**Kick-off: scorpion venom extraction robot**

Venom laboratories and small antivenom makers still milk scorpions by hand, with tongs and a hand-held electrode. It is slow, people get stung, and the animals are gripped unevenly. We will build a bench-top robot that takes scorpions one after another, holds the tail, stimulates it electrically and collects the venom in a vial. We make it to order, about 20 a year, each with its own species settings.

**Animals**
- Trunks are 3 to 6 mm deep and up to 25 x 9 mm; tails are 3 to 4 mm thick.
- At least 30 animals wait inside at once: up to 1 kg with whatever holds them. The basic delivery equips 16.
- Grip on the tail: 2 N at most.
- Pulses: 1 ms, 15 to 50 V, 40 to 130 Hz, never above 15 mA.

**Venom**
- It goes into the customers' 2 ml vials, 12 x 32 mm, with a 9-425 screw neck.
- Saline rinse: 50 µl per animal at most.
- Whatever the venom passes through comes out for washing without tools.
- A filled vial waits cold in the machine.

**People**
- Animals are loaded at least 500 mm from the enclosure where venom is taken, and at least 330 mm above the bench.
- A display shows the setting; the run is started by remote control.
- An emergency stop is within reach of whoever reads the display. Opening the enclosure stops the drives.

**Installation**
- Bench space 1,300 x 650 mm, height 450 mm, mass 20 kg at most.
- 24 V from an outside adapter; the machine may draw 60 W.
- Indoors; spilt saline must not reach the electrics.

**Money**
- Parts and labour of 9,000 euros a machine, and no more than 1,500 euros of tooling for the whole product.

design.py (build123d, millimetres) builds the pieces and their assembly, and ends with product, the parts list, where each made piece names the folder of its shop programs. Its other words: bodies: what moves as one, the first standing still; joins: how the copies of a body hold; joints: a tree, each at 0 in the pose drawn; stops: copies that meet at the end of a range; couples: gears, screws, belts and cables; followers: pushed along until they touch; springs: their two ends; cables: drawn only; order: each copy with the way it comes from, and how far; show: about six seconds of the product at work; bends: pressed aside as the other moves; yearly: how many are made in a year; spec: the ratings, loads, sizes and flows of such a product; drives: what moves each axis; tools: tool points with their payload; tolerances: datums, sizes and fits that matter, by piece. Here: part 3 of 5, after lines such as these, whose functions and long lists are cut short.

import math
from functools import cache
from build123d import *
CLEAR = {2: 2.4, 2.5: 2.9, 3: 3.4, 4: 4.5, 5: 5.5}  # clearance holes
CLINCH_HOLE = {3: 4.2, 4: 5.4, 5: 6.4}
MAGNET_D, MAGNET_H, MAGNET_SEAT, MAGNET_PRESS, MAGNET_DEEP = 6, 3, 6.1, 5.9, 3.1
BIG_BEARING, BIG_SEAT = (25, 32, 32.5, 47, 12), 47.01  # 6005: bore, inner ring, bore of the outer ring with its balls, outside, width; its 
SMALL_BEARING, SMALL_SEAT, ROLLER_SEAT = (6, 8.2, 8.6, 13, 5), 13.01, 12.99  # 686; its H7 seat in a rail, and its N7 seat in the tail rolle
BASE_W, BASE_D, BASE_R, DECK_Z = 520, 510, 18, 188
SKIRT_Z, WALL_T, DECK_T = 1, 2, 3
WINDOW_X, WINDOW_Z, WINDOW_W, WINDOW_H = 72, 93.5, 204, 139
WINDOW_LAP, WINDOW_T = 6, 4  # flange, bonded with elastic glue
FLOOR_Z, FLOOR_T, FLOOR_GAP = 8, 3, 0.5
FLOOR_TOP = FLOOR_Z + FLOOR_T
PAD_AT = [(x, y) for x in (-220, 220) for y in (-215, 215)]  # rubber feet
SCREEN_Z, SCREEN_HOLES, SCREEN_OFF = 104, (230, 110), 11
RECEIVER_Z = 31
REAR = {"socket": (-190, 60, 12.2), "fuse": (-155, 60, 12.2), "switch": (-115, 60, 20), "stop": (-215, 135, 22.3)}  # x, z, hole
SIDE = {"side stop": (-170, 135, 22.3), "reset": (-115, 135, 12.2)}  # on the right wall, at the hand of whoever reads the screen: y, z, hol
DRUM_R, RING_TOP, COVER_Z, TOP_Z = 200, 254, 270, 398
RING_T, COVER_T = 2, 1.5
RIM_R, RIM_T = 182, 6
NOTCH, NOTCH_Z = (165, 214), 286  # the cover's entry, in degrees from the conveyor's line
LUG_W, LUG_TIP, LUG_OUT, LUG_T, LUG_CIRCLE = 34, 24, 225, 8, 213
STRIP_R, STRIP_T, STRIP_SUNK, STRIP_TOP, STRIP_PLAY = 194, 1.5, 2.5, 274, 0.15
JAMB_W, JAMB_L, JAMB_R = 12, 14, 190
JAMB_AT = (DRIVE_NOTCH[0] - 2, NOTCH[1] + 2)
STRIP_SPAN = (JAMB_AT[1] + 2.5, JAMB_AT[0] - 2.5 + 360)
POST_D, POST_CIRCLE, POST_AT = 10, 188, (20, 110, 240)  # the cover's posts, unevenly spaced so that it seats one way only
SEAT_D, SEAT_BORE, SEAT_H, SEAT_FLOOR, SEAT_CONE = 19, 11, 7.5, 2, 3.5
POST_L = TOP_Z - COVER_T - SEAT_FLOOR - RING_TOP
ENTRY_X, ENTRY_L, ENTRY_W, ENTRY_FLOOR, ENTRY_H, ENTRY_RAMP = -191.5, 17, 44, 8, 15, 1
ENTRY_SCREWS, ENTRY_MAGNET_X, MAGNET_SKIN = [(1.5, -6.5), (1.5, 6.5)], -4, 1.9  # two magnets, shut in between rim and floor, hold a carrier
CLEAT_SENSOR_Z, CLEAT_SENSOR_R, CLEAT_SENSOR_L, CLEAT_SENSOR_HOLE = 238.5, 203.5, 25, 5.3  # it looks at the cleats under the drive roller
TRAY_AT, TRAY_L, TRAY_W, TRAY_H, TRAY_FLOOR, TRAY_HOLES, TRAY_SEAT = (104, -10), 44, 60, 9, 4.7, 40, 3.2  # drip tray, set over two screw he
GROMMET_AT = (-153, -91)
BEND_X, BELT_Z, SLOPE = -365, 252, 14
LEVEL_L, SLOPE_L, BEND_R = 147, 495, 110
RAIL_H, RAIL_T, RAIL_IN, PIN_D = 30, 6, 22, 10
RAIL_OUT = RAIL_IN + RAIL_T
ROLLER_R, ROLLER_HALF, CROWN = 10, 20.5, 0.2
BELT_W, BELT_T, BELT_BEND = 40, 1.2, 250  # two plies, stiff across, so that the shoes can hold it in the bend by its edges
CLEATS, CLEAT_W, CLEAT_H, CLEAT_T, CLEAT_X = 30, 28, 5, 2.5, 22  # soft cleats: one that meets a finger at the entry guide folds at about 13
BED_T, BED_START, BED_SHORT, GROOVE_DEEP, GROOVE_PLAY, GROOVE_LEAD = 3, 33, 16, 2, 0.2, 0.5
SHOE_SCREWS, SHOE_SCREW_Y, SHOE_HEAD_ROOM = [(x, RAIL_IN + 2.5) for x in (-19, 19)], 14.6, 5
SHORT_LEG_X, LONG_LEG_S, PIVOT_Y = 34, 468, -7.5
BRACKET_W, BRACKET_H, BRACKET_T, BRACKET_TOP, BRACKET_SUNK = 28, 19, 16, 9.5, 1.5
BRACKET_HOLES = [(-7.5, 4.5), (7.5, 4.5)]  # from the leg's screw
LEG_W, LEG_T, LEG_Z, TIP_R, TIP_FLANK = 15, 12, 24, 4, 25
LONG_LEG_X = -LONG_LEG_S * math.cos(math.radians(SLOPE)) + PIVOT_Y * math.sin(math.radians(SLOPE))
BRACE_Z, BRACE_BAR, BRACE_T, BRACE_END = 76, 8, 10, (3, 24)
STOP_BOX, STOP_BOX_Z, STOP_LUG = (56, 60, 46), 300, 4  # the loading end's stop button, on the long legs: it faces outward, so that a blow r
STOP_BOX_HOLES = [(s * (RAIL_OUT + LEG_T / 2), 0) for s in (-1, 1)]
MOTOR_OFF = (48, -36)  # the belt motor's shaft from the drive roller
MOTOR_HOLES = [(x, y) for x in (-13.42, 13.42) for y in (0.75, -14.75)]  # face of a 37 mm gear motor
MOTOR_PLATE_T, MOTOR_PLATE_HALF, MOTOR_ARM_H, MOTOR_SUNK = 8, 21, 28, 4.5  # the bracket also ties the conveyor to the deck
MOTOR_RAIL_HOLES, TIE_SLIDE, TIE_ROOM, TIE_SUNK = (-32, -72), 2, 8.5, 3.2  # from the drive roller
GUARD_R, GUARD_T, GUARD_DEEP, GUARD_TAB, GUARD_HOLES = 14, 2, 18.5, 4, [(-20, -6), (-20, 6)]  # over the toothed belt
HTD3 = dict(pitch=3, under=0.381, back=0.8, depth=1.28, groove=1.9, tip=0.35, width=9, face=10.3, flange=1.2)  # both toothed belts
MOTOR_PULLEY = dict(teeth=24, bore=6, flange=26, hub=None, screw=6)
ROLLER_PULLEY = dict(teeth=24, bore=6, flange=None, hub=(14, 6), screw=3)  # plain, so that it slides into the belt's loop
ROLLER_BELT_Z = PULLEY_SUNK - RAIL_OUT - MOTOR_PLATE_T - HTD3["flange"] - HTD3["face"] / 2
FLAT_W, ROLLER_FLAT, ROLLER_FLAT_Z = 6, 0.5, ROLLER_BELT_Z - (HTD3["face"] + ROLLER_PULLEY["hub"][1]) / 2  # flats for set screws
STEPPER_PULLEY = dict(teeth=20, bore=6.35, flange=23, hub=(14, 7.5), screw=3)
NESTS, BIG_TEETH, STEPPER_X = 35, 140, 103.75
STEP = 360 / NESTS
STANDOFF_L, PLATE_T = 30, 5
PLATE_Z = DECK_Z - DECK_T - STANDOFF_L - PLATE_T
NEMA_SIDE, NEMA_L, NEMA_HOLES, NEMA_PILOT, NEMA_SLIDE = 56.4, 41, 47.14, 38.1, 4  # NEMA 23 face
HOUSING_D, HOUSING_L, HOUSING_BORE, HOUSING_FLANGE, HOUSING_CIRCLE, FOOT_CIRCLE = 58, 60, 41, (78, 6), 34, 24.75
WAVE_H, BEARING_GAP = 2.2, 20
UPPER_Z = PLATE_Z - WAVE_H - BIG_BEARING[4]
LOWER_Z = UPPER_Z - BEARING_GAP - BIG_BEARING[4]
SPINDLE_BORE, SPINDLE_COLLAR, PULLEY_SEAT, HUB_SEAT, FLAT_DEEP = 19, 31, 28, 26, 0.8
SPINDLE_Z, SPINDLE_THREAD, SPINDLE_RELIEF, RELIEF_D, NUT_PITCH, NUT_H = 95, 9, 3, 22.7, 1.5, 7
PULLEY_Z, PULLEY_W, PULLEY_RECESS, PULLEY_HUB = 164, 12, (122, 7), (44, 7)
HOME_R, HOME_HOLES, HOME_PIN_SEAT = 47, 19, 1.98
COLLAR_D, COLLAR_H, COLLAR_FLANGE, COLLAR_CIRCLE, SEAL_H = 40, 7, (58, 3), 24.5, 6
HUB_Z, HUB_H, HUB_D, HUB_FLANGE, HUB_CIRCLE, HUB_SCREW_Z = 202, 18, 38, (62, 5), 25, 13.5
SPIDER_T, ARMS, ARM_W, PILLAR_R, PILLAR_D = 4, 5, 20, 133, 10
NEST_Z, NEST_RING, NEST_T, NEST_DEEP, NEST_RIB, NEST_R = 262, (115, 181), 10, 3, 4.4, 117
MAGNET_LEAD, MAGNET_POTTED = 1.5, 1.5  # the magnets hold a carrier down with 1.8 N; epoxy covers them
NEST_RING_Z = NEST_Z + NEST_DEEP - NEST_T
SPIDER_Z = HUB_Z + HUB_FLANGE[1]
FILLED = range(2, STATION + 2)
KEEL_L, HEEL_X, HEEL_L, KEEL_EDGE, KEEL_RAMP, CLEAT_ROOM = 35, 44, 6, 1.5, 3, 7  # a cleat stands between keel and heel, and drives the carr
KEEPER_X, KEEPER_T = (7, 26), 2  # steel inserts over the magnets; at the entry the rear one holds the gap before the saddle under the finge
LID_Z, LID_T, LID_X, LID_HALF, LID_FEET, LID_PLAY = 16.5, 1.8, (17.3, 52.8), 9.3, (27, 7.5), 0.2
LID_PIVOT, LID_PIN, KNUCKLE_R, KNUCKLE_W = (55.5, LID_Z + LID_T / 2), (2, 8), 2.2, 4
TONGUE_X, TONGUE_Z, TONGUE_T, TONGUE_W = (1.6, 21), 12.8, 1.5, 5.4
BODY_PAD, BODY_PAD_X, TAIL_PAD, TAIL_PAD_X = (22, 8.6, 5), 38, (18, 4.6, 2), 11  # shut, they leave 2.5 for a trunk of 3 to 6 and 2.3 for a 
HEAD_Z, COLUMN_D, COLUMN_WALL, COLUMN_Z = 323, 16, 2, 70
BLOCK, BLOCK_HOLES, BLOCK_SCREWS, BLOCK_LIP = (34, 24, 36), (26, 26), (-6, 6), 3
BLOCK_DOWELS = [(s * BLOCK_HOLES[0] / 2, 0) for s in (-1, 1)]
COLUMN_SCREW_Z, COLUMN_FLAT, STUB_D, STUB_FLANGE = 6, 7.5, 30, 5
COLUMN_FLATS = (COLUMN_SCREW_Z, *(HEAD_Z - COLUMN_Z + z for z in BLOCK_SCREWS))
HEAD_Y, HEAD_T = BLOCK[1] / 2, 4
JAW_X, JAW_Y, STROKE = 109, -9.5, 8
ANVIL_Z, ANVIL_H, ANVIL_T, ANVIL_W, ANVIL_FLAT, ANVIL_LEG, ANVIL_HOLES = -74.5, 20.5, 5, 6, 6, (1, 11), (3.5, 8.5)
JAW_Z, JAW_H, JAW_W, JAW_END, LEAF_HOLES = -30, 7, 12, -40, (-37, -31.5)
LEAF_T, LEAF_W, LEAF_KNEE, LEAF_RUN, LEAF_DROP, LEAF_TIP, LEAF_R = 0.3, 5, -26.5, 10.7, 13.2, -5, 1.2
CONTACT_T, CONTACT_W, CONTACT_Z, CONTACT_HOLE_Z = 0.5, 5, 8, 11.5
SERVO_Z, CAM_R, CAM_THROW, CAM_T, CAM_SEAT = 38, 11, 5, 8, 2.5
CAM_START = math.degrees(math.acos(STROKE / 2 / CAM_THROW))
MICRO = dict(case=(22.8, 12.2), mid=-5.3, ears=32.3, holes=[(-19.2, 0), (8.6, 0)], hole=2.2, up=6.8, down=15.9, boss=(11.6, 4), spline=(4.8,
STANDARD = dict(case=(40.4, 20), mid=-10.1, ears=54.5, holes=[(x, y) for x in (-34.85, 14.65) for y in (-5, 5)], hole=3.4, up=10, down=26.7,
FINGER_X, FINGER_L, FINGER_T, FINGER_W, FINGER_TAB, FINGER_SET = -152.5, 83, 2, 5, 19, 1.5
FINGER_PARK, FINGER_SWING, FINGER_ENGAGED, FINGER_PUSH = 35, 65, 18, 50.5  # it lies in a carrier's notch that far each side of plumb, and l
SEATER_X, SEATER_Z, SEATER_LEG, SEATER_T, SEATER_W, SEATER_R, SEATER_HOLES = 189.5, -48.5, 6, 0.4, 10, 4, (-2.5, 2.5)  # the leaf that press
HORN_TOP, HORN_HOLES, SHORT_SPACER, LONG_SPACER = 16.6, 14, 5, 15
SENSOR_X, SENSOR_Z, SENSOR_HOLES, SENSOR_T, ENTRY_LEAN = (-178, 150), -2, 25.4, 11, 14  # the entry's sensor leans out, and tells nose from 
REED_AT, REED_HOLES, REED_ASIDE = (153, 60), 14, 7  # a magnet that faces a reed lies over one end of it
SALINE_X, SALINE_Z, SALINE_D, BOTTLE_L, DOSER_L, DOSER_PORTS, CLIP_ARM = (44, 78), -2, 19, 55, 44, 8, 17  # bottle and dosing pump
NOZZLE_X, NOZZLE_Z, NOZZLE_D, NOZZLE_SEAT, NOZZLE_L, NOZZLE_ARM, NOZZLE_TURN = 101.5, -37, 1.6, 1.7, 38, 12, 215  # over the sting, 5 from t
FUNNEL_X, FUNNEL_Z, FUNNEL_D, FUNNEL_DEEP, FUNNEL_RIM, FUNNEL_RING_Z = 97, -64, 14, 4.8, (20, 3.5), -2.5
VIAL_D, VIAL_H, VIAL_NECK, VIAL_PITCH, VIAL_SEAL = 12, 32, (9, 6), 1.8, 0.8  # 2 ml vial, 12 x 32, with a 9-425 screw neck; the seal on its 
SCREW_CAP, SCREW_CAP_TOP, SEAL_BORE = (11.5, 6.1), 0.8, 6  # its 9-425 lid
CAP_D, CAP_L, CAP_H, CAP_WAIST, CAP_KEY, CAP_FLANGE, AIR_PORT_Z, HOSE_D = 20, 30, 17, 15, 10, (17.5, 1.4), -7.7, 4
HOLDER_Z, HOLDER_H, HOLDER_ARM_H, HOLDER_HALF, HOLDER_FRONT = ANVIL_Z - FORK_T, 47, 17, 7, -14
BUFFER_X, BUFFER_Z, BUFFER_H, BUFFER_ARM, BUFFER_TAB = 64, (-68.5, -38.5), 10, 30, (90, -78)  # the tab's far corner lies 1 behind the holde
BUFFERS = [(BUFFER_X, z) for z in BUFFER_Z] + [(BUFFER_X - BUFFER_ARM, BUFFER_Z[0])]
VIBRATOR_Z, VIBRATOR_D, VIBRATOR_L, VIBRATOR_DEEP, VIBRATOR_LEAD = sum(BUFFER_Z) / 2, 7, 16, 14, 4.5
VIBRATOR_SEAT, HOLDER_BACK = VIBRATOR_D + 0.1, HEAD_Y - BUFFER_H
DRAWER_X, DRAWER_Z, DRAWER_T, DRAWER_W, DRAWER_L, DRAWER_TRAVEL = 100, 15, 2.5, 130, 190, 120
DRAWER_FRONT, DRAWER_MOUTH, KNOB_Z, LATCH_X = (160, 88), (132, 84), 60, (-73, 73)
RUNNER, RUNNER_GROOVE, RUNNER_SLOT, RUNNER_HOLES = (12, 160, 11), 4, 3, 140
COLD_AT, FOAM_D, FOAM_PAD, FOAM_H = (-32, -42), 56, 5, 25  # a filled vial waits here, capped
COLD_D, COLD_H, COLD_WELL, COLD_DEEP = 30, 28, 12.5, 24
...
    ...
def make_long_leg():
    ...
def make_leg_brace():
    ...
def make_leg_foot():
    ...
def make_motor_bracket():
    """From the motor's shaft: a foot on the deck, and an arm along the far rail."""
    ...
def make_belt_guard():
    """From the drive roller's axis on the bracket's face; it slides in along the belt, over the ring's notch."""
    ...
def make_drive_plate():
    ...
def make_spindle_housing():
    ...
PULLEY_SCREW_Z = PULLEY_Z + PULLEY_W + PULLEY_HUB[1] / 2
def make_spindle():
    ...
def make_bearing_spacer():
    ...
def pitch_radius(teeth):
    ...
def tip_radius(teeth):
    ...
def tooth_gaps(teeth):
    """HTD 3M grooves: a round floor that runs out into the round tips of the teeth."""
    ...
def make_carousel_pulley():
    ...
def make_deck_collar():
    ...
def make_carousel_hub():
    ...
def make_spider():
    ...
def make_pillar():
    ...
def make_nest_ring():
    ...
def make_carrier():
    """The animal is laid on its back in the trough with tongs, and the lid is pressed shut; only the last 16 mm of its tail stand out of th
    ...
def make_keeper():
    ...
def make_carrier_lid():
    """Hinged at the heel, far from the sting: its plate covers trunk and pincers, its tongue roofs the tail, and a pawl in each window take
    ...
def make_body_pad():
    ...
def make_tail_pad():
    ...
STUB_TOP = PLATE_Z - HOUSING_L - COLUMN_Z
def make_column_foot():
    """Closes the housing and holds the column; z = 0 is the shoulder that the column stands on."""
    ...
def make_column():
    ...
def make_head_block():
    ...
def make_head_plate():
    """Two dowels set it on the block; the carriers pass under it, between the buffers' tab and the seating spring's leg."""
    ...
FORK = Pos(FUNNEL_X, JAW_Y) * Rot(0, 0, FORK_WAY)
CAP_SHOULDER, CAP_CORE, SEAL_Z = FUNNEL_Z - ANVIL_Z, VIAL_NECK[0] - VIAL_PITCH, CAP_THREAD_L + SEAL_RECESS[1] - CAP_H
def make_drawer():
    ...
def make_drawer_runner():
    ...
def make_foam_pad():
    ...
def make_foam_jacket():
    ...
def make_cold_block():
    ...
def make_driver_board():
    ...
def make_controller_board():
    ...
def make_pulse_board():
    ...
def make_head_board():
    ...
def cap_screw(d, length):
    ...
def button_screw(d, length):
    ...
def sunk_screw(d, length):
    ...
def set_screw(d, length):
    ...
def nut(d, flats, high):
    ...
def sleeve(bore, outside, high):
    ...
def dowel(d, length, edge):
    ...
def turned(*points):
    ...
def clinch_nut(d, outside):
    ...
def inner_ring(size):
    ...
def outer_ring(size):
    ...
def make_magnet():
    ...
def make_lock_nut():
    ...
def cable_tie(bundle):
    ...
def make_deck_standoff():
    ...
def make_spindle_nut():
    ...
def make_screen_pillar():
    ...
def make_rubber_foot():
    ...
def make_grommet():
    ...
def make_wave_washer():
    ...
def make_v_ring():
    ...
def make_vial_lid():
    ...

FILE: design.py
def make_bottle_clip():
    r = SALINE_D / 2
    with BuildPart() as clip:
        with BuildSketch(Plane.XZ):
            with Locations((0, r + 1.2)):
                Circle(r + 1.2)
            Rectangle(CLIP_ARM + 5, 2.4, align=Align.MIN)
            with Locations((0, r + 1.2)):
                Circle(r, mode=Mode.SUBTRACT)
        extrude(amount=5, both=True)
        with Locations((CLIP_ARM, 0, 2.4)):
            drilled(4.4, 2.4)
    return clip.part


def make_drawer_knob():
    with BuildPart() as knob:
        with Locations((0, 0, 7)):
            Sphere(8)
        split(bisect_by=Plane.XY)
        with Locations(OVER):
            drilled(4, 7.2)
    return knob.part


# ================================================================ belts and pulleys
def belt_plane(flange, hub, **_):
    return (hub[1] if hub else 0) + (HTD3["flange"] if flange else 0) + HTD3["face"] / 2


def screw_mouth(teeth, flange, hub, **_):
    """Radius and height at which the set screws go in: through the hub, or else between the teeth."""
    return (hub[0] / 2, hub[1] / 2) if hub else (tip_radius(teeth), belt_plane(flange, hub))


def small_pulley(teeth, bore, flange, hub, **_):
    face, middle, (mouth, height) = HTD3["face"], belt_plane(flange, hub), screw_mouth(teeth, flange, hub)
    with BuildPart() as pulley:
        with BuildSketch(Plane.XY.offset(middle)):
            Circle(tip_radius(teeth))
            add(tooth_gaps(teeth), mode=Mode.SUBTRACT)
        extrude(amount=face / 2, both=True)
        if hub:
            Cylinder(hub[0] / 2, hub[1], align=LOW)
        if flange:
            with Locations(at(0, 0, middle + face / 2), at(0, 0, middle - face / 2, DOWN)):
                Cylinder(flange / 2, HTD3["flange"], align=LOW)
        with Locations(OVER):
            drilled(bore, 2 * middle)
        with Locations(at(mouth, 0, height, RIGHT), at(0, mouth, height, BACK)):
            drilled(3, mouth)
    return pulley.part


def toothed_belt(first, second, centres, phase=0):
    """Round two pulleys on the x axis; a tooth lies at the first one's far side, shifted by phase pitches."""
    r1, r2, pitch = pitch_radius(first), pitch_radius(second), HTD3["pitch"]
    lean = math.asin((r1 - r2) / centres)
    wrap, run = r1 * (math.pi / 2 + lean), centres * math.cos(lean)
    half = wrap + run + r2 * (math.pi / 2 - lean)

    def point(s, out):
        if s < 0 or s > half:
            x, y = point(-s if s < 0 else 2 * half - s, out)
            return x, -y
        if s < wrap:
            return -(r1 + out) * math.cos(s / r1), (r1 + out) * math.sin(s / r1)
        if s < wrap + run:
            return (r1 + out) * math.sin(lean) + (s - wrap) * math.cos(lean), (r1 + out) * math.cos(lean) - (s - wrap) * math.sin(lean)
        return centres + (r2 + out) * math.cos((half - s) / r2), (r2 + out) * math.sin((half - s) / r2)

    land, back, flank = -HTD3["under"], HTD3["back"], [(0.4, 1.14), (0.85, 0.45), (1.1, 0)]  # half-width and height of the round tooth, as chords
    teeth = [point((k + phase) * pitch + u, land - high) for k in range(round(2 * half / pitch)) for u, high in [(-u, h) for u, h in flank[::-1]] + flank]
    with BuildPart() as belt:
        with BuildSketch():
            with BuildLine():
                ThreePointArc(point(-wrap, back), point(0, back), point(wrap, back))
                Line(point(wrap, back), point(wrap + run, back))
                ThreePointArc(point(wrap + run, back), point(half, back), point(-wrap - run, back))
                Line(point(-wrap - run, back), point(-wrap, back))
            make_face()
            add(outline(teeth), mode=Mode.SUBTRACT)
        extrude(amount=HTD3["width"] / 2, both=True)
    return belt.part


def belt_loop(out):
    """The cleated belt's line, so far outside its inner face."""
    r = ROLLER_R + out
    tail, slope = (lambda x, y: flat(TAIL * Pos(x, y))), (lambda x, y: flat(INCLINE * Pos(x, y)))
    with BuildLine() as loop:
        Line((BEND_TANGENT, r), (LEVEL_L, r))
        ThreePointArc((LEVEL_L, r), (LEVEL_L + r, 0), (LEVEL_L, -r))
        Line((LEVEL_L, -r), (0, -r))
        RadiusArc((0, -r), slope(0, -r), r)
        Line(slope(0, -r), tail(0, -r))
        ThreePointArc(tail(0, -r), tail(-r, 0), tail(0, r))
        Line(tail(0, r), slope(-BEND_TANGENT, r))
        RadiusArc(slope(-BEND_TANGENT, r), (BEND_TANGENT, r), r - BELT_BEND)
    return Wire(loop.edges())


def make_cleated_belt():
    line = belt_loop(BELT_T / 2)
    start = line.param_at_point((CLEAT_X + line.length / CLEATS, ROLLER_R + BELT_T / 2, 0))
    outward = 90 if line.tangent_at(start).X > 0 else -90
    with BuildPart() as belt:
        with BuildSketch():
            make_face(belt_loop(BELT_T).edges())
            make_face(belt_loop(0).edges(), mode=Mode.SUBTRACT)
        extrude(amount=BELT_W / 2, both=True)
        with BuildSketch():
            for u in ((start + k / CLEATS) % 1 for k in range(CLEATS)):
                along = line.tangent_at(u)
                with Locations(Pos(line.position_at(u)) * Rot(0, 0, math.degrees(math.atan2(along.Y, along.X)) + outward)):
                    Rectangle(CLEAT_H + BELT_T / 2, CLEAT_T, align=(Align.MIN, Align.CENTER))
        extrude(amount=CLEAT_W / 2, both=True)
    return belt.part


# ================================================================ motors and servos
def d_shaft(d, low, high, flat_length):
    with BuildPart() as shaft:
        revolve(half_section((0, low), (d / 2, low), (d / 2, high, 0.4), (0, high)), Axis.Z)
        with Locations((d / 2, 0, high)):
            Box(1, d, flat_length, align=HIGH, mode=Mode.SUBTRACT)
    return shaft.part


def make_belt_motor():
    with BuildPart() as motor:
        with Locations((0, -7, 0)):
            Cylinder(18.5, 24, align=HIGH)  # gearbox
            Cylinder(17.25, 54.8, align=HIGH)  # motor
            Cylinder(7, 67.8, align=HIGH)  # encoder's magnet
        with Locations((0, -7, -57.3)):
            Cylinder(16.25, 1.6, align=HIGH)  # its board
            with Locations((0, 11, 0)):
                Box(15, 6, 7, align=HIGH)  # plug for six wires
        Cylinder(6, 6, align=LOW)
        Cylinder(3.03, 12, mode=Mode.SUBTRACT)
        with Locations(*MOTOR_HOLES):
            drilled(3, 3)
    return motor.part


def make_stepper():
    with BuildPart() as motor:
        with BuildSketch() as face:
            Rectangle(NEMA_SIDE, NEMA_SIDE)
            chamfer(face.vertices(), 4)
            holes(5.1, grid(NEMA_HOLES, NEMA_HOLES))
        extrude(amount=-NEMA_L)
        with BuildSketch(Plane.XY.offset(-5)):  # room for the screws' heads
            with PolarLocations(NEMA_HOLES / math.sqrt(2) + 5, 4, 45):
                SlotCenterToCenter(10, 9.6)
        extrude(amount=5 - NEMA_L, mode=Mode.SUBTRACT)
        Cylinder(NEMA_PILOT / 2, 1.6, align=LOW)
        Cylinder(STEPPER_PULLEY["bore"] / 2 + 0.05, 8, mode=Mode.SUBTRACT)
    return motor.part


def servo_case(case, mid, ears, holes, hole, up, down, boss, spline):
    with BuildPart() as part:
        with BuildSketch(Plane.XY.offset(-down)):
            with Locations((mid, 0)):
                RectangleRounded(*case, 0.6)
        extrude(amount=up + down)
        with BuildSketch():
            with Locations((mid, 0)):
                RectangleRounded(ears, case[1], 1)
            with Locations(*holes):
                Circle(hole / 2, mode=Mode.SUBTRACT)
        extrude(amount=2.5)
        with Locations((0, 0, up)):
            Cylinder(boss[0] / 2, boss[1], align=LOW)
        with Locations((0, 0, up + boss[1])):
            drilled(spline[0] + 0.1, 2)
    return part.part


def spline_top(up, boss, spline, **_):
    return up + boss[1] + spline[1]


def make_clamp_servo_output():
    top, r = spline_top(**MICRO), MICRO["spline"][0] / 2
    return turned((0, top - 5), (r, top - 5), (r, top), (1, top), (1, top - 4), (0, top - 4))


def make_finger_servo_output():
    r, low = STANDARD["spline"][0] / 2, STANDARD["up"] + STANDARD["boss"][1]
    with BuildPart() as horn:
        revolve(half_section((0, low - 2), (r, low - 2), (r, low + 0.4), (4.5, low + 0.4), (4.5, HORN_TOP - 2.5), (10, HORN_TOP - 2.5), (10, HORN_TOP, 0.3), (0, HORN_TOP)), Axis.Z)
        with Locations(*[(x, y, HORN_TOP) for x, y in circle(HORN_HOLES / 2, 4)]):
            drilled(3, 2.5)
    return horn.part

def make_vibrator():
    return turned((0, -VIBRATOR_L), (VIBRATOR_D / 2, -VIBRATOR_L, 0.3), (VIBRATOR_D / 2, 0, 0.3), (0.53, 0), (0.53, -4), (0, -4))


def make_vibrator_rotor():
    with BuildPart() as rotor:
        with BuildSketch(Plane.XY.offset(1)):
            Circle(VIBRATOR_D / 2 - 0.3)
            split(bisect_by=Plane.XZ)
            Circle(1.2)
        extrude(amount=4)
        Cylinder(0.5, 8)
    return rotor.part


# ================================================================ sensors, screen, rear controls and plugs
def make_home_sensor():
    with BuildPart() as sensor:
        with BuildSketch():
            RectangleRounded(24.5, 6.3, 1)
            holes(3.3, circle(HOME_HOLES / 2, 2))
        extrude(amount=2.5)
        with Locations((-3.9, 0, 0), (3.9, 0, 0)):
            Box(4.4, 6.3, 10.8, align=LOW)
    return sensor.part


def make_light_sensor():
    with BuildPart() as sensor:
        with BuildSketch():
            with Locations((0, 7)):
                RectangleRounded(31, 20, 1)
            holes(3.2, circle(SENSOR_HOLES / 2, 2))
        extrude(amount=SENSOR_T)
        with Locations(*[at(x, -3, SENSOR_T / 2, FRONT) for x in (-3.5, 3.5)]):  # lenses
            drilled(5, 0.5)
    return sensor.part


def make_cleat_sensor():
    return turned((0, -CLEAT_SENSOR_L), (2.5, -CLEAT_SENSOR_L, 0.3), (2.5, 0, 0.3), (1.8, 0), (1.8, -0.4), (0, -0.4))


def make_reed_switch():
    with BuildPart() as reed:
        with BuildSketch():
            RectangleRounded(23, 14, 1)
            holes(3.2, circle(REED_HOLES / 2, 2))
        extrude(amount=3)
        with Locations((0, 5, 0)):
            Box(21, 4, 6, align=LOW)
    return reed.part


def make_screen():
    with BuildPart() as screen:
        with BuildSketch():
            RectangleRounded(SCREEN_HOLES[0] + 8, 130, 2)
            holes(3.2, grid(*SCREEN_HOLES))
        extrude(amount=-BOARD_T)
        Box(211, 126.5, 6, align=LOW)
        with Locations((-80, -40, -BOARD_T)):
            Box(12, 6, 7, align=HIGH)
    return screen.part


def make_remote_receiver():
    with BuildPart() as receiver:
        Box(12, 9, 6, align=LOW)
        chamfer(receiver.edges().filter_by(Axis.Z), 1)
    return receiver.part


def panel_body(head, thread, behind, tags, bore):
    """A barrel for a round hole: (diameter, height) of its head, thread and rear part, its tags, and the bore in its face."""
    with BuildPart() as body:
        revolve(half_section((0, head[1]), (head[0] / 2, head[1], 0.5), (head[0] / 2, 0), (thread[0] / 2, 0), (thread[0] / 2, -thread[1]),
                             (behind[0] / 2, -thread[1]), (behind[0] / 2, -behind[1]), (0, -behind[1])), Axis.Z)
        with Locations(*[(x, 0, -behind[1]) for x in tags]):
            Box(0.6, 2.8, TAG_L, align=HIGH)
        if bore:
            with Locations((0, 0, head[1])):
                drilled(*bore)
    return body.part


TAG_L = 5
PANEL = {"socket": dict(head=(13.8, 2), thread=(12, 12), behind=(11, 14), tags=(-3, 3), bore=(6.3, 10)),
         "fuse": dict(head=(15, 9), thread=(12, 10), behind=(10.5, 27), tags=(-3, 3), bore=None),
         "switch": dict(head=(23, 2), thread=(20, 6), behind=(19.4, 14), tags=(-3.5, 3.5), bore=None),
         "reset": dict(head=(14, 1.5), thread=(12, 12), behind=(10.5, 18), tags=(-2.5, 2.5), bore=(9.1, 6))}


def make_power_switch():
    with BuildPart() as switch:
        add(panel_body(**PANEL["switch"]))
        with Locations((0, 0, -WALL_T)):  # sprung wings behind the panel
            Box(21.4, 5, 3, align=HIGH)
        Sphere(8.4, mode=Mode.SUBTRACT)
    return switch.part


def make_power_rocker():
    with BuildPart() as rocker:
        Sphere(8.3)
        extrude(outline([(-9, -4), (9, -4), (9, 1.8), (0, 1.8), (-9, 5)], Plane.YZ), amount=9, both=True, mode=Mode.INTERSECT)
    return rocker.part


def make_stop_button():
    return turned((0, 5), (9.1, 5), (9.1, 11), (14.75, 11, 1), (14.75, 0), (11, 0), (11, -13), (0, -13))


def make_stop_head():
    with BuildPart() as head:
        revolve(outline([(0, 10), (9, 10), (9, 20), (15, 20, 1.5), (15, 39, 9), (0, 39)], Plane.XZ), Axis.Z)
    return head.part


def make_stop_box():
    """Closed, with a lug on each side; z = 0 is its front, and its lead leaves below."""
    wide, high, deep = STOP_BOX
    with BuildPart() as box:
        Box(wide, high, deep, align=HIGH)
        with Locations((0, 0, -deep)):
            Box(2 * (RAIL_OUT + LEG_T), 16, STOP_LUG, align=LOW)
        Cylinder(14.75, 11, align=LOW)
        with Locations((0, 0, 11)):
            drilled(18.2, 6)
        with Locations(*[(x, y, STOP_LUG - deep) for x, y in STOP_BOX_HOLES]):
            drilled(CLEAR[4], STOP_LUG)
    return box.part


def make_stop_contacts():
    with BuildPart() as contacts:
        with Locations((0, 0, -13)):
            Box(29.5, 29.5, 6, align=HIGH)
            with Locations((-5, 0, 0), (5, 0, 0)):
                Box(9.7, 38, 34, align=HIGH)
    return contacts.part


@cache
def board_socket(series, ways):
    pitch, deep, high = (JST[series][size] for size in ("pitch", "deep", "high"))
    with BuildPart() as socket:
        Box(pitch * (ways + 1) - 0.1, deep, high, align=LOW)
        with Locations((0, 0, high)):
            Box(pitch * ways + 0.8, deep - 1.55, high - 2, align=HIGH, mode=Mode.SUBTRACT)
            with Locations((-pitch * (ways - 1) / 2, 0.4 - deep / 2)):  # key slot
                Box(1.2, 1, high - 2, align=HIGH, mode=Mode.SUBTRACT)
    return socket.part


@cache
def lead_plug(series, ways):
    pitch, deep, high, top = (JST[series][size] for size in ("pitch", "deep", "high", "top"))
    with BuildPart() as plug:
        with Locations((0, 0, 2)):
            Box(pitch * ways + 0.8, deep - 1.51, top - 2, align=LOW)
            with Locations((-pitch * (ways - 1) / 2, 0.5 - deep / 2)):  # key
                Box(1, 0.8, high - 2, align=LOW)
    return plug.part


INLET_PINS, INLET_BASE, INLET_TOP = circle(INLET_PITCH / 2, 2), 3.2, 16.5


def make_supply_header():
    with BuildPart() as header:
        with Locations((0, -1.4, 0)):
            Box(7.9, 6.8, INLET_BASE, align=LOW)
        with Locations((0, 2.85, 0)):  # the wall that keys and latches the plug
            Box(5.5, 1.7, 9.4, align=LOW)
        with Locations(*INLET_PINS):
            Cylinder(0.57, 10.9, align=LOW)
    return header.part


def make_supply_plug():
    with BuildPart() as plug:
        with Locations((0, -1.45, INLET_BASE)):
            Box(7.9, 6.7, INLET_TOP - INLET_BASE, align=LOW)
        with Locations(*[at(x, y, INLET_BASE, DOWN) for x, y in INLET_PINS]):
            drilled(1.1, 9)
    return plug.part


# ================================================================ air parts, each on a foot with two holes
BARB_Y = 23


def air_unit(width, length, height, corner):
    with BuildPart() as unit:
        with BuildSketch():
            RectangleRounded(AIR_HOLES + 10, 12, 3)
            holes(CLEAR[3], circle(AIR_HOLES / 2, 2))
        extrude(amount=2)
        with BuildSketch():
            RectangleRounded(width, length, corner)
        extrude(amount=height)
        with Locations(at(0, 0, PORT_Z, BACK)):
            Cylinder(HOSE_D / 2, 2 * BARB_Y)
            Cylinder(1, 2 * BARB_Y, mode=Mode.SUBTRACT)
    return unit.part


AIR_SIZES = {"trap": (30, 30, 48, 14), "filter": (22, 30, 30, 10), "gauge": (20, 26, 30, 2), "valve": (20, 28, 46, 2), "pump": (28, 30, 66, 9)}


# ================================================================ places of the copies
SIDES = (Pos(0, 0, 0), Rot(0, 180, 0))  # near and far side of the conveyor
ENDS = (Pos(0, 0, 0), OVER)  # near and far end of a roller
LEG_X = (SHORT_LEG_X, LONG_LEG_X)
LEG_AT = [[CONVEYOR * Pos(flat(seat)) * Pos(0, 0, s * (RAIL_OUT + LEG_T / 2)) for s in (1, -1)] for seat in LEG_SEATS]
FOOT_AT = [Pos(p.position.X, p.position.Y) * LINE for pair in LEG_AT for p in pair]
BRACKET_AT = [CONVEYOR * seat * side * Pos(0, 0, RAIL_OUT + 0.1) for seat in LEG_SEATS for side in SIDES]
BRACE_AT = [CONVEYOR * Pos(x, BRACE_Z - BELT_Z) for x in LEG_X]
BEARING_AT = [CONVEYOR * Pos(x, 0) * end * Pos(0, 0, SHOULDER_Z) for x in (LEVEL_L, 0) for end in ENDS] + [CONVEYOR * TAIL * end * Pos(0, 0, AXLE_SHOULDER) for end in ENDS]
MOTOR_CENTRES = math.hypot(*MOTOR_OFF)
PULLEY_AT = [ROLLER_DRIVE * Pos(0, 0, ROLLER_BELT_Z - belt_plane(**ROLLER_PULLEY)), ROLLER_DRIVE * Pos(MOTOR_CENTRES, 0, ROLLER_BELT_Z + belt_plane(**MOTOR_PULLEY)) * OVER]
SHOE_AT = [CONVEYOR * BISECTOR * side for side in SIDES]
STEPPER_BELT_Z = PULLEY_Z + PULLEY_W / 2
STEPPER_AT = DRIVE * Pos(STEPPER_X, 0, PLATE_Z)
ROTOR_AT = STEPPER_AT * Rot(0, 0, 180 / STEPPER_PULLEY["teeth"])
STEPPER_PULLEY_AT = ROTOR_AT * Pos(0, 0, STEPPER_BELT_Z - belt_plane(**STEPPER_PULLEY) - PLATE_Z)
NEST_AT = [LINE * Rot(0, 0, 180 + k * STEP) * Pos(NEST_R, 0, NEST_Z) for k in range(NESTS)]
CARRIER_AT = [LINE * Pos(BEND_X + CLEAT_X + 2 + KEEL_L, 0, BELT_Z + ROLLER_R + BELT_T) * Rot(0, 0, 180)] + [NEST_AT[k] for k in FILLED]
POST_PLACES = [LINE * Rot(0, 0, a) * Pos(POST_CIRCLE, 0, RING_TOP) for a in POST_AT]
JAMB_PLACES = [LINE * Rot(0, 0, a) * Pos(JAMB_R, 0, RING_TOP) for a in JAMB_AT]
ENTRY = LINE * Pos(ENTRY_X, 0, RING_TOP)
SCREEN = Pos(WINDOW_X, WALL_T - BASE_D / 2, SCREEN_Z) * UPRIGHT
RECEIVER = at(WINDOW_X, WINDOW_T - BASE_D / 2, RECEIVER_Z, BACK) * Rot(0, 0, 90)
PANEL_AT = {**{name: Pos(x, BASE_D / 2, z) * Rot(-90, 0, 0) for name, (x, z, _) in REAR.items()},
            **{name: Pos(BASE_W / 2, y, z) * Rot(0, 0, -90) * Rot(-90, 0, 0) for name, (y, z, _) in SIDE.items()}}
STOP_BUTTONS = [PANEL_AT["stop"], PANEL_AT["side stop"]]
LOADING_STOP = LINE * Plane((BEND_X + LONG_LEG_X - LEG_W / 2 - STOP_BOX[2], 0, STOP_BOX_Z), x_dir=FRONT, z_dir=LEFT).location
CLEAT_SENSOR = LINE * at(-CLEAT_SENSOR_R, 0, CLEAT_SENSOR_Z, LEFT)
JAW = HEAD * Pos(JAW_X, 0, JAW_Z)
ANVIL = HEAD * Pos(JAW_X, 0, ANVIL_Z)
CAM = HEAD_FACE * CLAMP_SERVO * Pos(0, 0, spline_top(**MICRO) - CAM_SEAT) * Rot(0, 0, CAM_START)
FINGER = HEAD_FACE * Pos(FINGER_X, SERVO_Z) * Rot(0, 0, FINGER_PARK)
HOLDER = HEAD * Pos(0, 0, HOLDER_Z)
FUNNEL = HEAD * Pos(0, 0, FUNNEL_Z) * FORK
CAP_BARB = FUNNEL * at(CAP_L, 0, AIR_PORT_Z, RIGHT)
VIBRATOR = HEAD * at(BUFFER_X, HOLDER_BACK + VIBRATOR_L - VIBRATOR_DEEP, VIBRATOR_Z, BACK)
BUFFER_AT = [HEAD_FACE * Pos(p) for p in BUFFERS]
SEATER = HEAD * Plane((SEATER_X, HEAD_Y + HEAD_T / 2, SEATER_Z), x_dir=UP, z_dir=RIGHT).location
CLIP_AT = [HEAD_FACE * Pos(x, SALINE_Z) * Rot(0, 0, 180) for x in SALINE_X]
BOTTLE, DOSER = (HEAD * Pos(x, HEAD_Y - SALINE_D / 2 - 1.2, SALINE_Z) for x in SALINE_X)
NOZZLE = HEAD * Pos(NOZZLE_X, JAW_Y, NOZZLE_Z) * Rot(0, 0, NOZZLE_TURN)
LIGHT_AT = [HEAD_FACE * p * Pos(0, 0, off) for p, off in zip(SENSOR_AT, (SHORT_SPACER, LONG_SPACER))]
COLD = DRAWER * Pos(*COLD_AT, DRAWER_T)
VIAL_LIP = SCREW_CAP_TOP + VIAL_SEAL  # under the top of its screw cap
VIAL_LID = COLD * Pos(0, 0, FOAM_PAD + COLD_H - COLD_DEEP + VIAL_H + VIAL_LIP)
SEAL_AT = [FUNNEL * Pos(0, 0, SEAL_Z), VIAL_LID * Pos(0, 0, -SCREW_CAP_TOP)]
SOLDER_AT = [ANVIL * Pos(0, ANVIL_LEG[1] + CONTACT_T, CONTACT_HOLE_Z) * Rot(-90, 0, 90), JAW * Pos(0, LEAF_HOLES[0], -LEAF_T) * OVER * Rot(0, 0, 90)]
GUARD = CONVEYOR * Pos(LEVEL_L, 0, -RAIL_OUT - MOTOR_PLATE_T)
AIR_AT = {**{name: DRAWER * Pos(*p, DRAWER_T) for name, p in DRAWER_AIR.items()}, **{name: Pos(*p, FLOOR_TOP) for name, p in FLOOR_AIR.items()}}
BOARD_AT = {name: (Pos(*b["at"], FLOOR_Z) if name in FLOOR_BOARDS else HEAD_FACE * Pos(b["at"]) * SIDES[1]) * Pos(0, 0, BOARD_POST) for name, b in BOARDS.items()}
STANDOFF_AT = [Pos(x, y, FLOOR_Z) for x, y in BOARD_SCREWS] + [HEAD_FACE * Pos(p) * SIDES[1] for p in BOARD_HOLES["head"]]
SOCKET_AT = {(name, job): BOARD_AT[name] * Pos(x, y, BOARD_T) for name, b in BOARDS.items() for job, (x, y, *_) in b["sockets"].items()}
SOCKET_KIND = {(name, job): socket[2:] for name, b in BOARDS.items() for job, socket in b["sockets"].items()}
WAYS = {kind: [key for key in SOCKET_KIND if SOCKET_KIND[key] == kind] for kind in sorted(set(SOCKET_KIND.values()))}
INLET = BOARD_AT["driver"] * Pos(*INLET_AT, BOARD_T)


def pulley_screws(place, bore, screw, **pulley):
    """One set screw on the shaft's flat, one square to it."""
    _, height = screw_mouth(**pulley)
    return [place * at(bore / 2 + screw - ROLLER_FLAT, 0, height, RIGHT), place * at(0, bore / 2 + screw, height, BACK)]


if __name__ == "__main__":
    assembly = Compound(children=[
        # ---- base
        Pos(0, 0, SKIRT_Z) * make_base_wall(),  # Base wall-1
        Pos(0, 0, DECK_Z - DECK_T) * make_deck(),  # Deck-1
        *[Pos(0, 0, FLOOR_TOP) * p * make_floor_tab() for p in TAB_PLACES],  # Floor tab
        *[Pos(x, y, FLOOR_TOP + FLOOR_T) * clinch_nut(4, 7.9) for x, y in FLOOR_HOLES],  # Tab nut
        *[at(x, y, DECK_Z - DECK_T, DOWN) * clinch_nut(5, 8.7) for x, y in LUG_HOLES],  # Lug nut
        *[at(DRAWER_X + x, BASE_D / 2, KNOB_Z, FRONT) * make_magnet() for x in LATCH_X],  # Wall magnet
        Pos(*GROMMET_AT, DECK_Z) * make_grommet(),  # Grommet-1
        Pos(WINDOW_X, WINDOW_T - BASE_D / 2, WINDOW_Z) * UPRIGHT * make_window(),  # Window-1
        *[SCREEN * Pos(p) * OVER * make_screen_pillar() for p in grid(*SCREEN_HOLES)],  # Screen pillar
        SCREEN * Pos(0, 0, -SCREEN_OFF) * make_screen(),  # Screen-1
        *[SCREEN * Pos(*p, -SCREEN_OFF - BOARD_T) * OVER * cap_screw(3, 6) for p in grid(*SCREEN_HOLES)],  # Screen screw
        RECEIVER * make_remote_receiver(),  # Remote receiver-1
        PANEL_AT["socket"] * panel_body(**PANEL["socket"]),  # Supply socket-1
        PANEL_AT["socket"] * Pos(0, 0, -WALL_T) * OVER * nut(12, 14, 4.3),  # Supply socket nut-1
        PANEL_AT["fuse"] * panel_body(**PANEL["fuse"]),  # Fuse holder-1
        PANEL_AT["fuse"] * Pos(0, 0, -WALL_T) * OVER * nut(12, 15, 3),  # Fuse holder nut-1
        PANEL_AT["switch"] * make_power_switch(),  # Power switch-1
        PANEL_AT["switch"] * make_power_rocker(),  # Power rocker-1
        *[p * make_stop_button() for p in STOP_BUTTONS],  # Stop button
        *[p * make_stop_head() for p in STOP_BUTTONS],  # Stop button head
        *[p * Pos(0, 0, -WALL_T) * OVER * nut(22, 26, 6) for p in STOP_BUTTONS],  # Stop button nut
        *[p * make_stop_contacts() for p in STOP_BUTTONS],  # Stop button contacts
        PANEL_AT["reset"] * panel_body(**PANEL["reset"]),  # Reset button-1
        PANEL_AT["reset"] * Pos(0, 0, -3) * dowel(9, 4.8, 0.3),  # Reset button plunger-1
        PANEL_AT["reset"] * Pos(0, 0, -WALL_T) * OVER * nut(12, 14, 3),  # Reset button nut-1
        # ---- floor plate with air parts and service drawer; the boards
        Pos(0, 0, FLOOR_Z) * make_floor_plate(),  # Floor plate-1
        *[at(x, y, FLOOR_Z, DOWN) * button_screw(4, 10) for x, y in FLOOR_HOLES],  # Floor screw
        *[Pos(x, y, FLOOR_Z) * make_rubber_foot() for x, y in PAD_AT],  # Rubber foot
        *[at(x, y, FLOOR_Z - 2.2, DOWN) * button_screw(3, 6) for x, y in PAD_AT],  # Rubber foot screw
        *[p * sleeve(3, CLINCH_HOLE[3], BOARD_POST) for p in STANDOFF_AT],  # Board standoff
        BOARD_AT["driver"] * make_driver_board(),  # Driver board-1
        BOARD_AT["controller"] * make_controller_board(),  # Controller board-1
        BOARD_AT["pulse"] * make_pulse_board(),  # Pulse board-1
        BOARD_AT["head"] * make_head_board(),  # Head board-1
        *[p * Pos(0, 0, BOARD_POST + BOARD_T) * cap_screw(3, 6) for p in STANDOFF_AT],  # Board screw
        INLET * make_supply_header(),  # Supply header-1
        INLET * make_supply_plug(),  # Supply plug-1
        *[SOCKET_AT[key] * board_socket("XH", 2) for key in WAYS["XH", 2]],  # Socket 2-way
        *[SOCKET_AT[key] * board_socket("XH", 3) for key in WAYS["XH", 3]],  # Socket 3-way
        *[SOCKET_AT[key] * board_socket("XH", 4) for key in WAYS["XH", 4]],  # Socket 4-way
        *[SOCKET_AT[key] * board_socket("XH", 5) for key in WAYS["XH", 5]],  # Socket 5-way
        *[SOCKET_AT[key] * board_socket("XH", 6) for key in WAYS["XH", 6]],  # Socket 6-way
        *[SOCKET_AT[key] * board_socket("XH", 8) for key in WAYS["XH", 8]],  # Socket 8-way
        *[SOCKET_AT[key] * board_socket("XH", 14) for key in WAYS["XH", 14]],  # Socket 14-way
        *[SOCKET_AT[key] * board_socket("PH", 2) for key in WAYS["PH", 2]],  # Switch socket 2-way
        *[SOCKET_AT[key] * board_socket("PH", 4) for key in WAYS["PH", 4]],  # Switch socket 4-way
        *[SOCKET_AT[key] * board_socket("PH", 3) for key in WAYS["PH", 3]],  # Motor socket 3-way
        *[SOCKET_AT[key] * lead_plug("XH", 2) for key in WAYS["XH", 2]],  # Plug 2-way
        *[SOCKET_AT[key] * lead_plug("XH", 3) for key in WAYS["XH", 3]],  # Plug 3-way
        *[SOCKET_AT[key] * lead_plug("XH", 4) for key in WAYS["XH", 4]],  # Plug 4-way
        *[SOCKET_AT[key] * lead_plug("XH", 5) for key in WAYS["XH", 5]],  # Plug 5-way
        *[SOCKET_AT[key] * lead_plug("XH", 6) for key in WAYS["XH", 6]],  # Plug 6-way
        *[SOCKET_AT[key] * lead_plug("XH", 8) for key in WAYS["XH", 8]],  # Plug 8-way
        *[SOCKET_AT[key] * lead_plug("XH", 14) for key in WAYS["XH", 14]],  # Plug 14-way
        *[SOCKET_AT[key] * lead_plug("PH", 2) for key in WAYS["PH", 2]],  # Switch plug 2-way
        *[SOCKET_AT[key] * lead_plug("PH", 4) for key in WAYS["PH", 4]],  # Switch plug 4-way
        *[SOCKET_AT[key] * lead_plug("PH", 3) for key in WAYS["PH", 3]],  # Motor plug 3-way
        AIR_AT["trap"] * air_unit(*AIR_SIZES["trap"]),  # Liquid trap-1
        AIR_AT["filter"] * air_unit(*AIR_SIZES["filter"]),  # Air filter-1
        AIR_AT["gauge"] * air_unit(*AIR_SIZES["gauge"]),  # Suction sensor-1
        AIR_AT["valve"] * air_unit(*AIR_SIZES["valve"]),  # Air valve-1
        AIR_AT["pump"] * air_unit(*AIR_SIZES["pump"]),  # Suction pump-1
        *[p * Pos(*h, 2) * cap_screw(3, 5) for p in AIR_AT.values() for h in circle(AIR_HOLES / 2, 2)],  # Air part screw
        *[p * make_drawer_runner() for p in RUNNER_PLACES],  # Drawer runner
        *[Pos(x, y, FLOOR_TOP + RUNNER[2]) * cap_screw(3, 14) for x, y in RUNNER_SCREWS],  # Runner screw
        Pos(*STOP_AT, FLOOR_TOP) * clinch_nut(4, 7.9),  # Drawer stop nut-1
        at(*STOP_AT, FLOOR_Z, DOWN) * button_screw(4, 10),  # Drawer stop screw-1
        DRAWER * make_drawer(),  # Drawer-1
        *[at(DRAWER_X + x, BASE_D / 2, KNOB_Z, BACK) * make_magnet() for x in LATCH_X],  # Latch magnet
        at(DRAWER_X, BASE_D / 2 + DRAWER_T, KNOB_Z, BACK) * make_drawer_knob(),  # Drawer knob-1
        at(DRAWER_X, BASE_D / 2, KNOB_Z, FRONT) * button_screw(4, 8),  # Knob screw-1
        COLD * make_foam_pad(),  # Foam pad-1
        COLD * Pos(0, 0, FOAM_PAD) * make_foam_jacket(),  # Foam jacket-1
        COLD * Pos(0, 0, FOAM_PAD) * make_cold_block(),  # Cold block-1
        VIAL_LID * make_vial_lid(),  # Vial lid-1
        # ---- drum
        LINE * Pos(0, 0, DECK_Z) * make_ring_band(),  # Ring band-1
        LINE * Pos(0, 0, RING_TOP - RIM_T) * make_ring_rim(),  # Ring rim-1
        *[Rot(0, 0, 45 + 90 * k) * Pos(LUG_CIRCLE, 0, DECK_Z) * make_ring_lug() for k in range(4)],  # Ring lug
        *[Pos(x, y, DECK_Z + LUG_T) * sunk_screw(5, 16) for x, y in LUG_HOLES],  # Lug screw
        LINE * Rot(0, 0, STRIP_SPAN[0]) * Pos(0, 0, RING_TOP - STRIP_SUNK) * make_gap_strip(),  # Gap strip-1
        *[p * make_cover_post() for p in POST_PLACES],  # Cover post
        *[p * Pos(0, 0, -RIM_T) * OVER * cap_screw(4, 14) for p in POST_PLACES],  # Post screw
        *[p * Pos(0, 0, POST_L - MAGNET_H - 0.1) * make_magnet() for p in POST_PLACES],  # Post magnet
        ENTRY * make_entry_guide(),  # Entry guide-1
        *[ENTRY * Pos(*p, ENTRY_FLOOR) * sunk_screw(3, 14) for p in ENTRY_SCREWS],  # Entry guide screw
        *[ENTRY * Pos(ENTRY_MAGNET_X, 0, ENTRY_FLOOR - MAGNET_SKIN - k * MAGNET_H) * make_magnet() for k in (1, 2)],  # Entry magnet
        CLEAT_SENSOR * make_cleat_sensor(),  # Cleat sensor-1
        *[LINE * at(-r, 0, CLEAT_SENSOR_Z, side) * nut(5, 7, 2.5) for r, side in ((DRUM_R - RING_T - 0.04, RIGHT), (DRUM_R, LEFT))],  # Cleat sensor nut
        *[p * make_entry_jamb() for p in JAMB_PLACES],  # Entry jamb
        *[p * Pos(0, 0, NOTCH_Z - RING_TOP - 13) * cap_screw(3, 25) for p in JAMB_PLACES],  # Jamb screw
        LINE * Pos(*TRAY_AT, DECK_Z) * make_drip_tray(),  # Drip tray-1
        *[Pos(x, y, DECK_Z) * cap_screw(3, 4) for x, y in TRAY_DECK_HOLES],  # Tray screw
        LINE * Pos(0, 0, COVER_Z) * make_cover_band(),  # Cover band-1
        Pos(0, 0, TOP_Z - COVER_T) * make_cover_lid(),  # Cover lid-1
        *[p * Pos(0, 0, POST_L + SEAT_FLOOR) * OVER * make_cover_seat() for p in POST_PLACES],  # Cover seat
        LINE * Pos(REED_AT[0] + REED_ASIDE, HEAD_Y - 3, TOP_Z - COVER_T - MAGNET_H) * make_magnet(),  # Cover magnet-1
        # ---- A1: conveyor
        CONVEYOR * Pos(0, 0, RAIL_IN) * make_near_rail(),  # Near rail-1
        CONVEYOR * Pos(0, 0, -RAIL_IN) * make_far_rail(),  # Far rail-1
        CONVEYOR * BED_PLACES[0][1] * Rot(-90, 0, 0) * Pos(0, 0, -BED_T / 2) * make_level_bed(),  # Level bed-1
        CONVEYOR * BED_PLACES[1][1] * Rot(-90, 0, 0) * Pos(0, 0, -BED_T / 2) * make_slope_bed(),  # Slope bed-1
        *[p * make_belt_shoe() for p in SHOE_AT],  # Belt shoe
        *[p * at(x, SHOE_SCREW_Y, z, BACK) * cap_screw(2.5, 8) for p in SHOE_AT for x, z in SHOE_SCREWS],  # Shoe screw
        *[CONVEYOR * seat * Pos(0, BRACKET_HOLES[0][1]) * make_rail_spacer() for seat in LEG_SEATS],  # Rail spacer
        ROLLER_DRIVE * make_drive_roller(),  # Drive roller-1
        CONVEYOR * make_bend_roller(),  # Bend roller-1
        CONVEYOR * TAIL * make_tail_roller(),  # Tail roller-1
        CONVEYOR * TAIL * make_tail_axle(),  # Tail axle-1
        *[p * inner_ring(SMALL_BEARING) for p in BEARING_AT],  # Roller bearing inner ring
        *[p * outer_ring(SMALL_BEARING) for p in BEARING_AT],  # Roller bearing outer ring
        CONVEYOR * Pos(LEVEL_L, 0, BEARING_END + 0.5) * make_bearing_cap(),  # Bearing cap-1
        *[CONVEYOR * TAIL * end * Pos(0, 0, RAIL_IN) * make_axle_bush() for end in ENDS],  # Axle bush
        *[CONVEYOR * TAIL * end * at(-RAIL_H / 2, 0, RAIL_IN + RAIL_T / 2, LEFT) * sunk_screw(2, 25) for end in ENDS],  # Tension screw
        *[CONVEYOR * TAIL * at(0, -RAIL_H / 2, s * (RAIL_IN + RAIL_T / 2), FRONT) * set_screw(3, 10) for s in (1, -1)],  # Axle lock screw

        CONVEYOR * make_cleated_belt(),  # Cleated belt-1
        *[p * make_short_leg() for p in LEG_AT[0]],  # Short leg
        *[p * make_long_leg() for p in LEG_AT[1]],  # Long leg
        *[p * make_leg_bracket() for p in BRACKET_AT],  # Leg bracket
        *[p * Pos(*h, BRACKET_T - BRACKET_SUNK) * button_screw(3, 30) for p in BRACKET_AT for h in BRACKET_HOLES],  # Bracket screw
        *[p * Pos(0, 0, BRACKET_T - BRACKET_SUNK) * button_screw(3, 20) for p in BRACKET_AT],  # Leg screw
        *[p * Rot(0, 90, 0) * make_leg_brace() for p in BRACE_AT],  # Leg brace
        *[p * side * Pos(0, 0, RAIL_OUT + LEG_T) * button_screw(4, 20) for p in BRACE_AT for side in SIDES],  # Brace screw
        *[p * make_leg_foot() for p in FOOT_AT],  # Leg foot
        *[p * Pos(0, 0, LEG_Z - 3) * nut(6, 10, 3) for p in FOOT_AT],  # Foot nut
        LOADING_STOP * make_stop_box(),  # Loading stop-1
        LOADING_STOP * make_stop_head(),  # Loading stop head-1
        *[LOADING_STOP * Pos(*p, STOP_LUG - STOP_BOX[2]) * button_screw(4, 10) for p in STOP_BOX_HOLES],  # Loading stop screw
        MOTOR * make_motor_bracket(),  # Motor bracket-1
        *[GUARD * at(x, 0, TIE_SUNK, DOWN) * button_screw(4, 10) for x in MOTOR_RAIL_HOLES],  # Rail tie screw
        *[at(x, y, DECK_Z - DECK_T, DOWN) * cap_screw(4, 10) for x, y in MOTOR_DECK_HOLES],  # Motor bracket screw
        GUARD * make_belt_guard(),  # Belt guard-1
        *[GUARD * at(x, y, -GUARD_TAB, DOWN) * button_screw(3, 10) for x, y in GUARD_HOLES],  # Guard screw
        Pos(*GROMMET_AT, DECK_Z + 4.35) * cable_tie(6.5),  # Motor lead tie-1
        MOTOR * Rot(0, 180, 0) * make_belt_motor(),  # Belt motor-1
        ROLLER_DRIVE * Pos(MOTOR_CENTRES, 0, -RAIL_OUT) * OVER * d_shaft(6, -6, 21, 12),  # Belt motor shaft-1
        *[MOTOR * at(x, y, MOTOR_SUNK - MOTOR_PLATE_T, DOWN) * cap_screw(3, 6) for x, y in MOTOR_HOLES],  # Belt motor screw
        PULLEY_AT[0] * small_pulley(**ROLLER_PULLEY),  # Roller pulley-1
        PULLEY_AT[1] * small_pulley(**MOTOR_PULLEY),  # Motor pulley-1
        *[s * set_screw(3, 3) for s in pulley_screws(PULLEY_AT[0], **ROLLER_PULLEY)],  # Roller pulley screw
        *[s * set_screw(3, 6) for s in pulley_screws(PULLEY_AT[1], **MOTOR_PULLEY)],  # Motor pulley screw
        ROLLER_DRIVE * Pos(0, 0, ROLLER_BELT_Z) * toothed_belt(ROLLER_PULLEY["teeth"], MOTOR_PULLEY["teeth"], MOTOR_CENTRES),  # Roller drive belt-1
        # ---- A2: carousel
        DRIVE * Pos(0, 0, PLATE_Z) * make_drive_plate(),  # Drive plate-1
        *[Pos(x, y, PLATE_Z + PLATE_T) * make_deck_standoff() for x, y in DRIVE_HOLES],  # Deck standoff
        *[at(x, y, PLATE_Z, DOWN) * cap_screw(5, 14) for x, y in DRIVE_HOLES],  # Drive plate screw
        *[Pos(x, y, DECK_Z) * button_screw(5, 12) for x, y in DRIVE_HOLES],  # Deck screw
        DRIVE * Pos(0, 0, PLATE_Z) * make_spindle_housing(),  # Spindle housing-1
        *[at(x, y, PLATE_Z - HOUSING_FLANGE[1], DOWN) * cap_screw(4, 12) for x, y in circle(HOUSING_CIRCLE, 4, 45)],  # Housing screw
        *[Pos(0, 0, z) * inner_ring(BIG_BEARING) for z in (UPPER_Z, LOWER_Z)],  # Spindle bearing inner ring
        *[Pos(0, 0, z) * outer_ring(BIG_BEARING) for z in (UPPER_Z, LOWER_Z)],  # Spindle bearing outer ring
        Pos(0, 0, PLATE_Z - WAVE_H) * make_wave_washer(),  # Wave washer-1
        LINE * Pos(0, 0, SPINDLE_Z) * make_spindle(),  # Spindle-1
        Pos(0, 0, UPPER_Z - BEARING_GAP) * make_bearing_spacer(),  # Bearing spacer-1
        Pos(0, 0, LOWER_Z - NUT_H) * make_spindle_nut(),  # Spindle nut-1
        LINE * Pos(0, 0, PULLEY_Z) * make_carousel_pulley(),  # Carousel pulley-1
        LINE * at(PULLEY_SEAT / 2 - FLAT_DEEP + 8, 0, PULLEY_SCREW_Z, RIGHT) * set_screw(4, 8),  # Carousel pulley screw-1
        LINE * Pos(0, HOME_R, PULLEY_Z + PULLEY_W - 16) * dowel(2, 16, 0.2),  # Home pin-1
        DRIVE * Pos(-HOME_R, 0, PLATE_Z + PLATE_T) * make_home_sensor(),  # Home sensor-1
        *[DRIVE * Pos(*p, PLATE_Z + PLATE_T + 2.5) * cap_screw(3, 6) for p in HOME_SCREWS],  # Home sensor screw
        STEPPER_AT * make_stepper(),  # Stepper motor-1
        ROTOR_AT * d_shaft(STEPPER_PULLEY["bore"], -4, 21, 15),  # Stepper shaft-1
        *[DRIVE * at(*p, PLATE_Z - 5, DOWN) * cap_screw(4, 16) for p in STEPPER_SCREWS],  # Stepper screw
        *[DRIVE * Pos(*p, PLATE_Z + PLATE_T) * sleeve(4.3, 9, 0.8) for p in STEPPER_SCREWS],  # Stepper washer
        *[DRIVE * Pos(*p, PLATE_Z + PLATE_T + 0.8) * make_lock_nut() for p in STEPPER_SCREWS],  # Stepper nut
        STEPPER_PULLEY_AT * small_pulley(**STEPPER_PULLEY),  # Stepper pulley-1
        *[s * set_screw(3, 3) for s in pulley_screws(STEPPER_PULLEY_AT, **STEPPER_PULLEY)],  # Stepper pulley screw
        DRIVE * Pos(0, 0, STEPPER_BELT_Z) * toothed_belt(BIG_TEETH, STEPPER_PULLEY["teeth"], STEPPER_X, 0.5),  # Carousel belt-1
        Pos(0, 0, DECK_Z) * make_deck_collar(),  # Deck collar-1
        *[Pos(x, y, DECK_Z + COLLAR_FLANGE[1]) * cap_screw(3, 6) for x, y in circle(COLLAR_CIRCLE, 3)],  # Collar screw
        Pos(0, 0, DECK_Z + COLLAR_H) * make_v_ring(),  # V-ring seal-1
        LINE * Pos(0, 0, HUB_Z) * make_carousel_hub(),  # Carousel hub-1
        LINE * at(HUB_SEAT / 2 - FLAT_DEEP + 6, 0, HUB_Z + HUB_SCREW_Z, RIGHT) * set_screw(4, 6),  # Hub screw-1
        LINE * Pos(-HUB_CIRCLE, 0, HUB_Z) * dowel(3, 8, 0.3),  # Hub dowel-1
        LINE * Pos(0, 0, SPIDER_Z) * make_spider(),  # Spider-1
        *[LINE * Pos(x, y, SPIDER_Z + SPIDER_T) * cap_screw(4, 8) for x, y in circle(HUB_CIRCLE, 4, 45)],  # Spider screw
        *[LINE * Pos(x, y, SPIDER_Z + SPIDER_T) * make_pillar() for x, y in circle(PILLAR_R, ARMS, 180)],  # Pillar
        *[LINE * at(x, y, SPIDER_Z, DOWN) * cap_screw(4, 12) for x, y in circle(PILLAR_R, ARMS, 180)],  # Pillar screw
        LINE * Pos(0, 0, NEST_RING_Z) * make_nest_ring(),  # Nest ring-1
        *[LINE * Pos(x, y, NEST_Z) * sunk_screw(4, 16) for x, y in circle(PILLAR_R, ARMS, 180)],  # Nest ring screw
        *[p * Pos(x - MAGNET_LEAD, 0, -MAGNET_H - MAGNET_POTTED) * make_magnet() for p in NEST_AT for x in KEEPER_X],  # Nest magnet
        *[p * make_carrier() for p in CARRIER_AT],  # Carrier
        *[p * Pos(x, 0, 0) * make_keeper() for p in CARRIER_AT for x in KEEPER_X],  # Keeper
        *[p * make_carrier_lid() for p in CARRIER_AT],  # Carrier lid
        *[p * at(LID_PIVOT[0], -LID_PIN[1] / 2, LID_PIVOT[1], BACK) * dowel(*LID_PIN, 0.2) for p in CARRIER_AT],  # Lid pin
        *[p * Pos(BODY_PAD_X, 0, LID_Z - BODY_PAD[2]) * make_body_pad() for p in CARRIER_AT],  # Body pad
        *[p * Pos(TAIL_PAD_X, 0, TONGUE_Z - TAIL_PAD[2]) * make_tail_pad() for p in CARRIER_AT],  # Tail pad
        # ---- fixed head
        LINE * Pos(0, 0, COLUMN_Z) * make_column_foot(),  # Column foot-1
        *[LINE * at(x, y, COLUMN_Z + STUB_TOP - STUB_FLANGE, DOWN) * cap_screw(3, 12) for x, y in circle(FOOT_CIRCLE, 4, 45)],  # Column foot screw
        LINE * Pos(0, 0, COLUMN_Z) * make_column(),  # Column-1
        *[LINE * at(-COLUMN_FLAT - 8, 0, COLUMN_Z + z, LEFT) * set_screw(4, 8) for z in COLUMN_FLATS],  # Column screw
        HEAD * make_head_block(),  # Head block-1
        HEAD * Pos(0, 0, BLOCK[2] / 2 + 2.35) * Rot(0, 0, -90) * cable_tie(10.6),  # Head lead tie-1
        *[HEAD_BACK * Pos(p) * dowel(3, 10, 0.3) for p in BLOCK_DOWELS],  # Head dowel
        HEAD_FACE * make_head_plate(),  # Head plate-1
        *[HEAD_BACK * Pos(p) * OVER * cap_screw(3, 10) for p in grid(*BLOCK_HOLES) + GUIDE_SCREWS],  # Head plate screw
        *[p * make_light_sensor() for p in LIGHT_AT],  # Carrier sensor
        *[p * sleeve(3.2, 6, SHORT_SPACER) for p in [HEAD_FACE * Pos(h) for h in ENTRY_SENSOR_SCREWS] + [FINGER * Pos(*h, HORN_TOP) for h in circle(HORN_HOLES / 2, 2, 90)]],  # Short spacer
        *[HEAD_FACE * Pos(p) * sleeve(3.2, 6, LONG_SPACER) for p in CARRIER_SENSOR_SCREWS],  # Long spacer
        *[HEAD_FACE * Pos(*p, SHORT_SPACER + SENSOR_T) * cap_screw(3, 20) for p in ENTRY_SENSOR_SCREWS],  # Entry sensor screw
        *[HEAD_FACE * Pos(*p, LONG_SPACER + SENSOR_T) * cap_screw(3, 30) for p in CARRIER_SENSOR_SCREWS],  # Carrier sensor screw
        HEAD_FACE * Pos(REED_AT) * make_reed_switch(),  # Cover reed switch-1
        *[HEAD_FACE * Pos(*p, 3) * cap_screw(3, 8) for p in REED_SCREWS],  # Cover reed screw
        HEAD_FACE * FINGER_SERVO * servo_case(**STANDARD),  # Finger servo-1
        FINGER * make_finger_servo_output(),  # Finger servo horn-1
        *[HEAD_FACE * FINGER_SERVO * Pos(*p, 2.5) * button_screw(3, 8) for p in STANDARD["holes"]],  # Finger servo screw
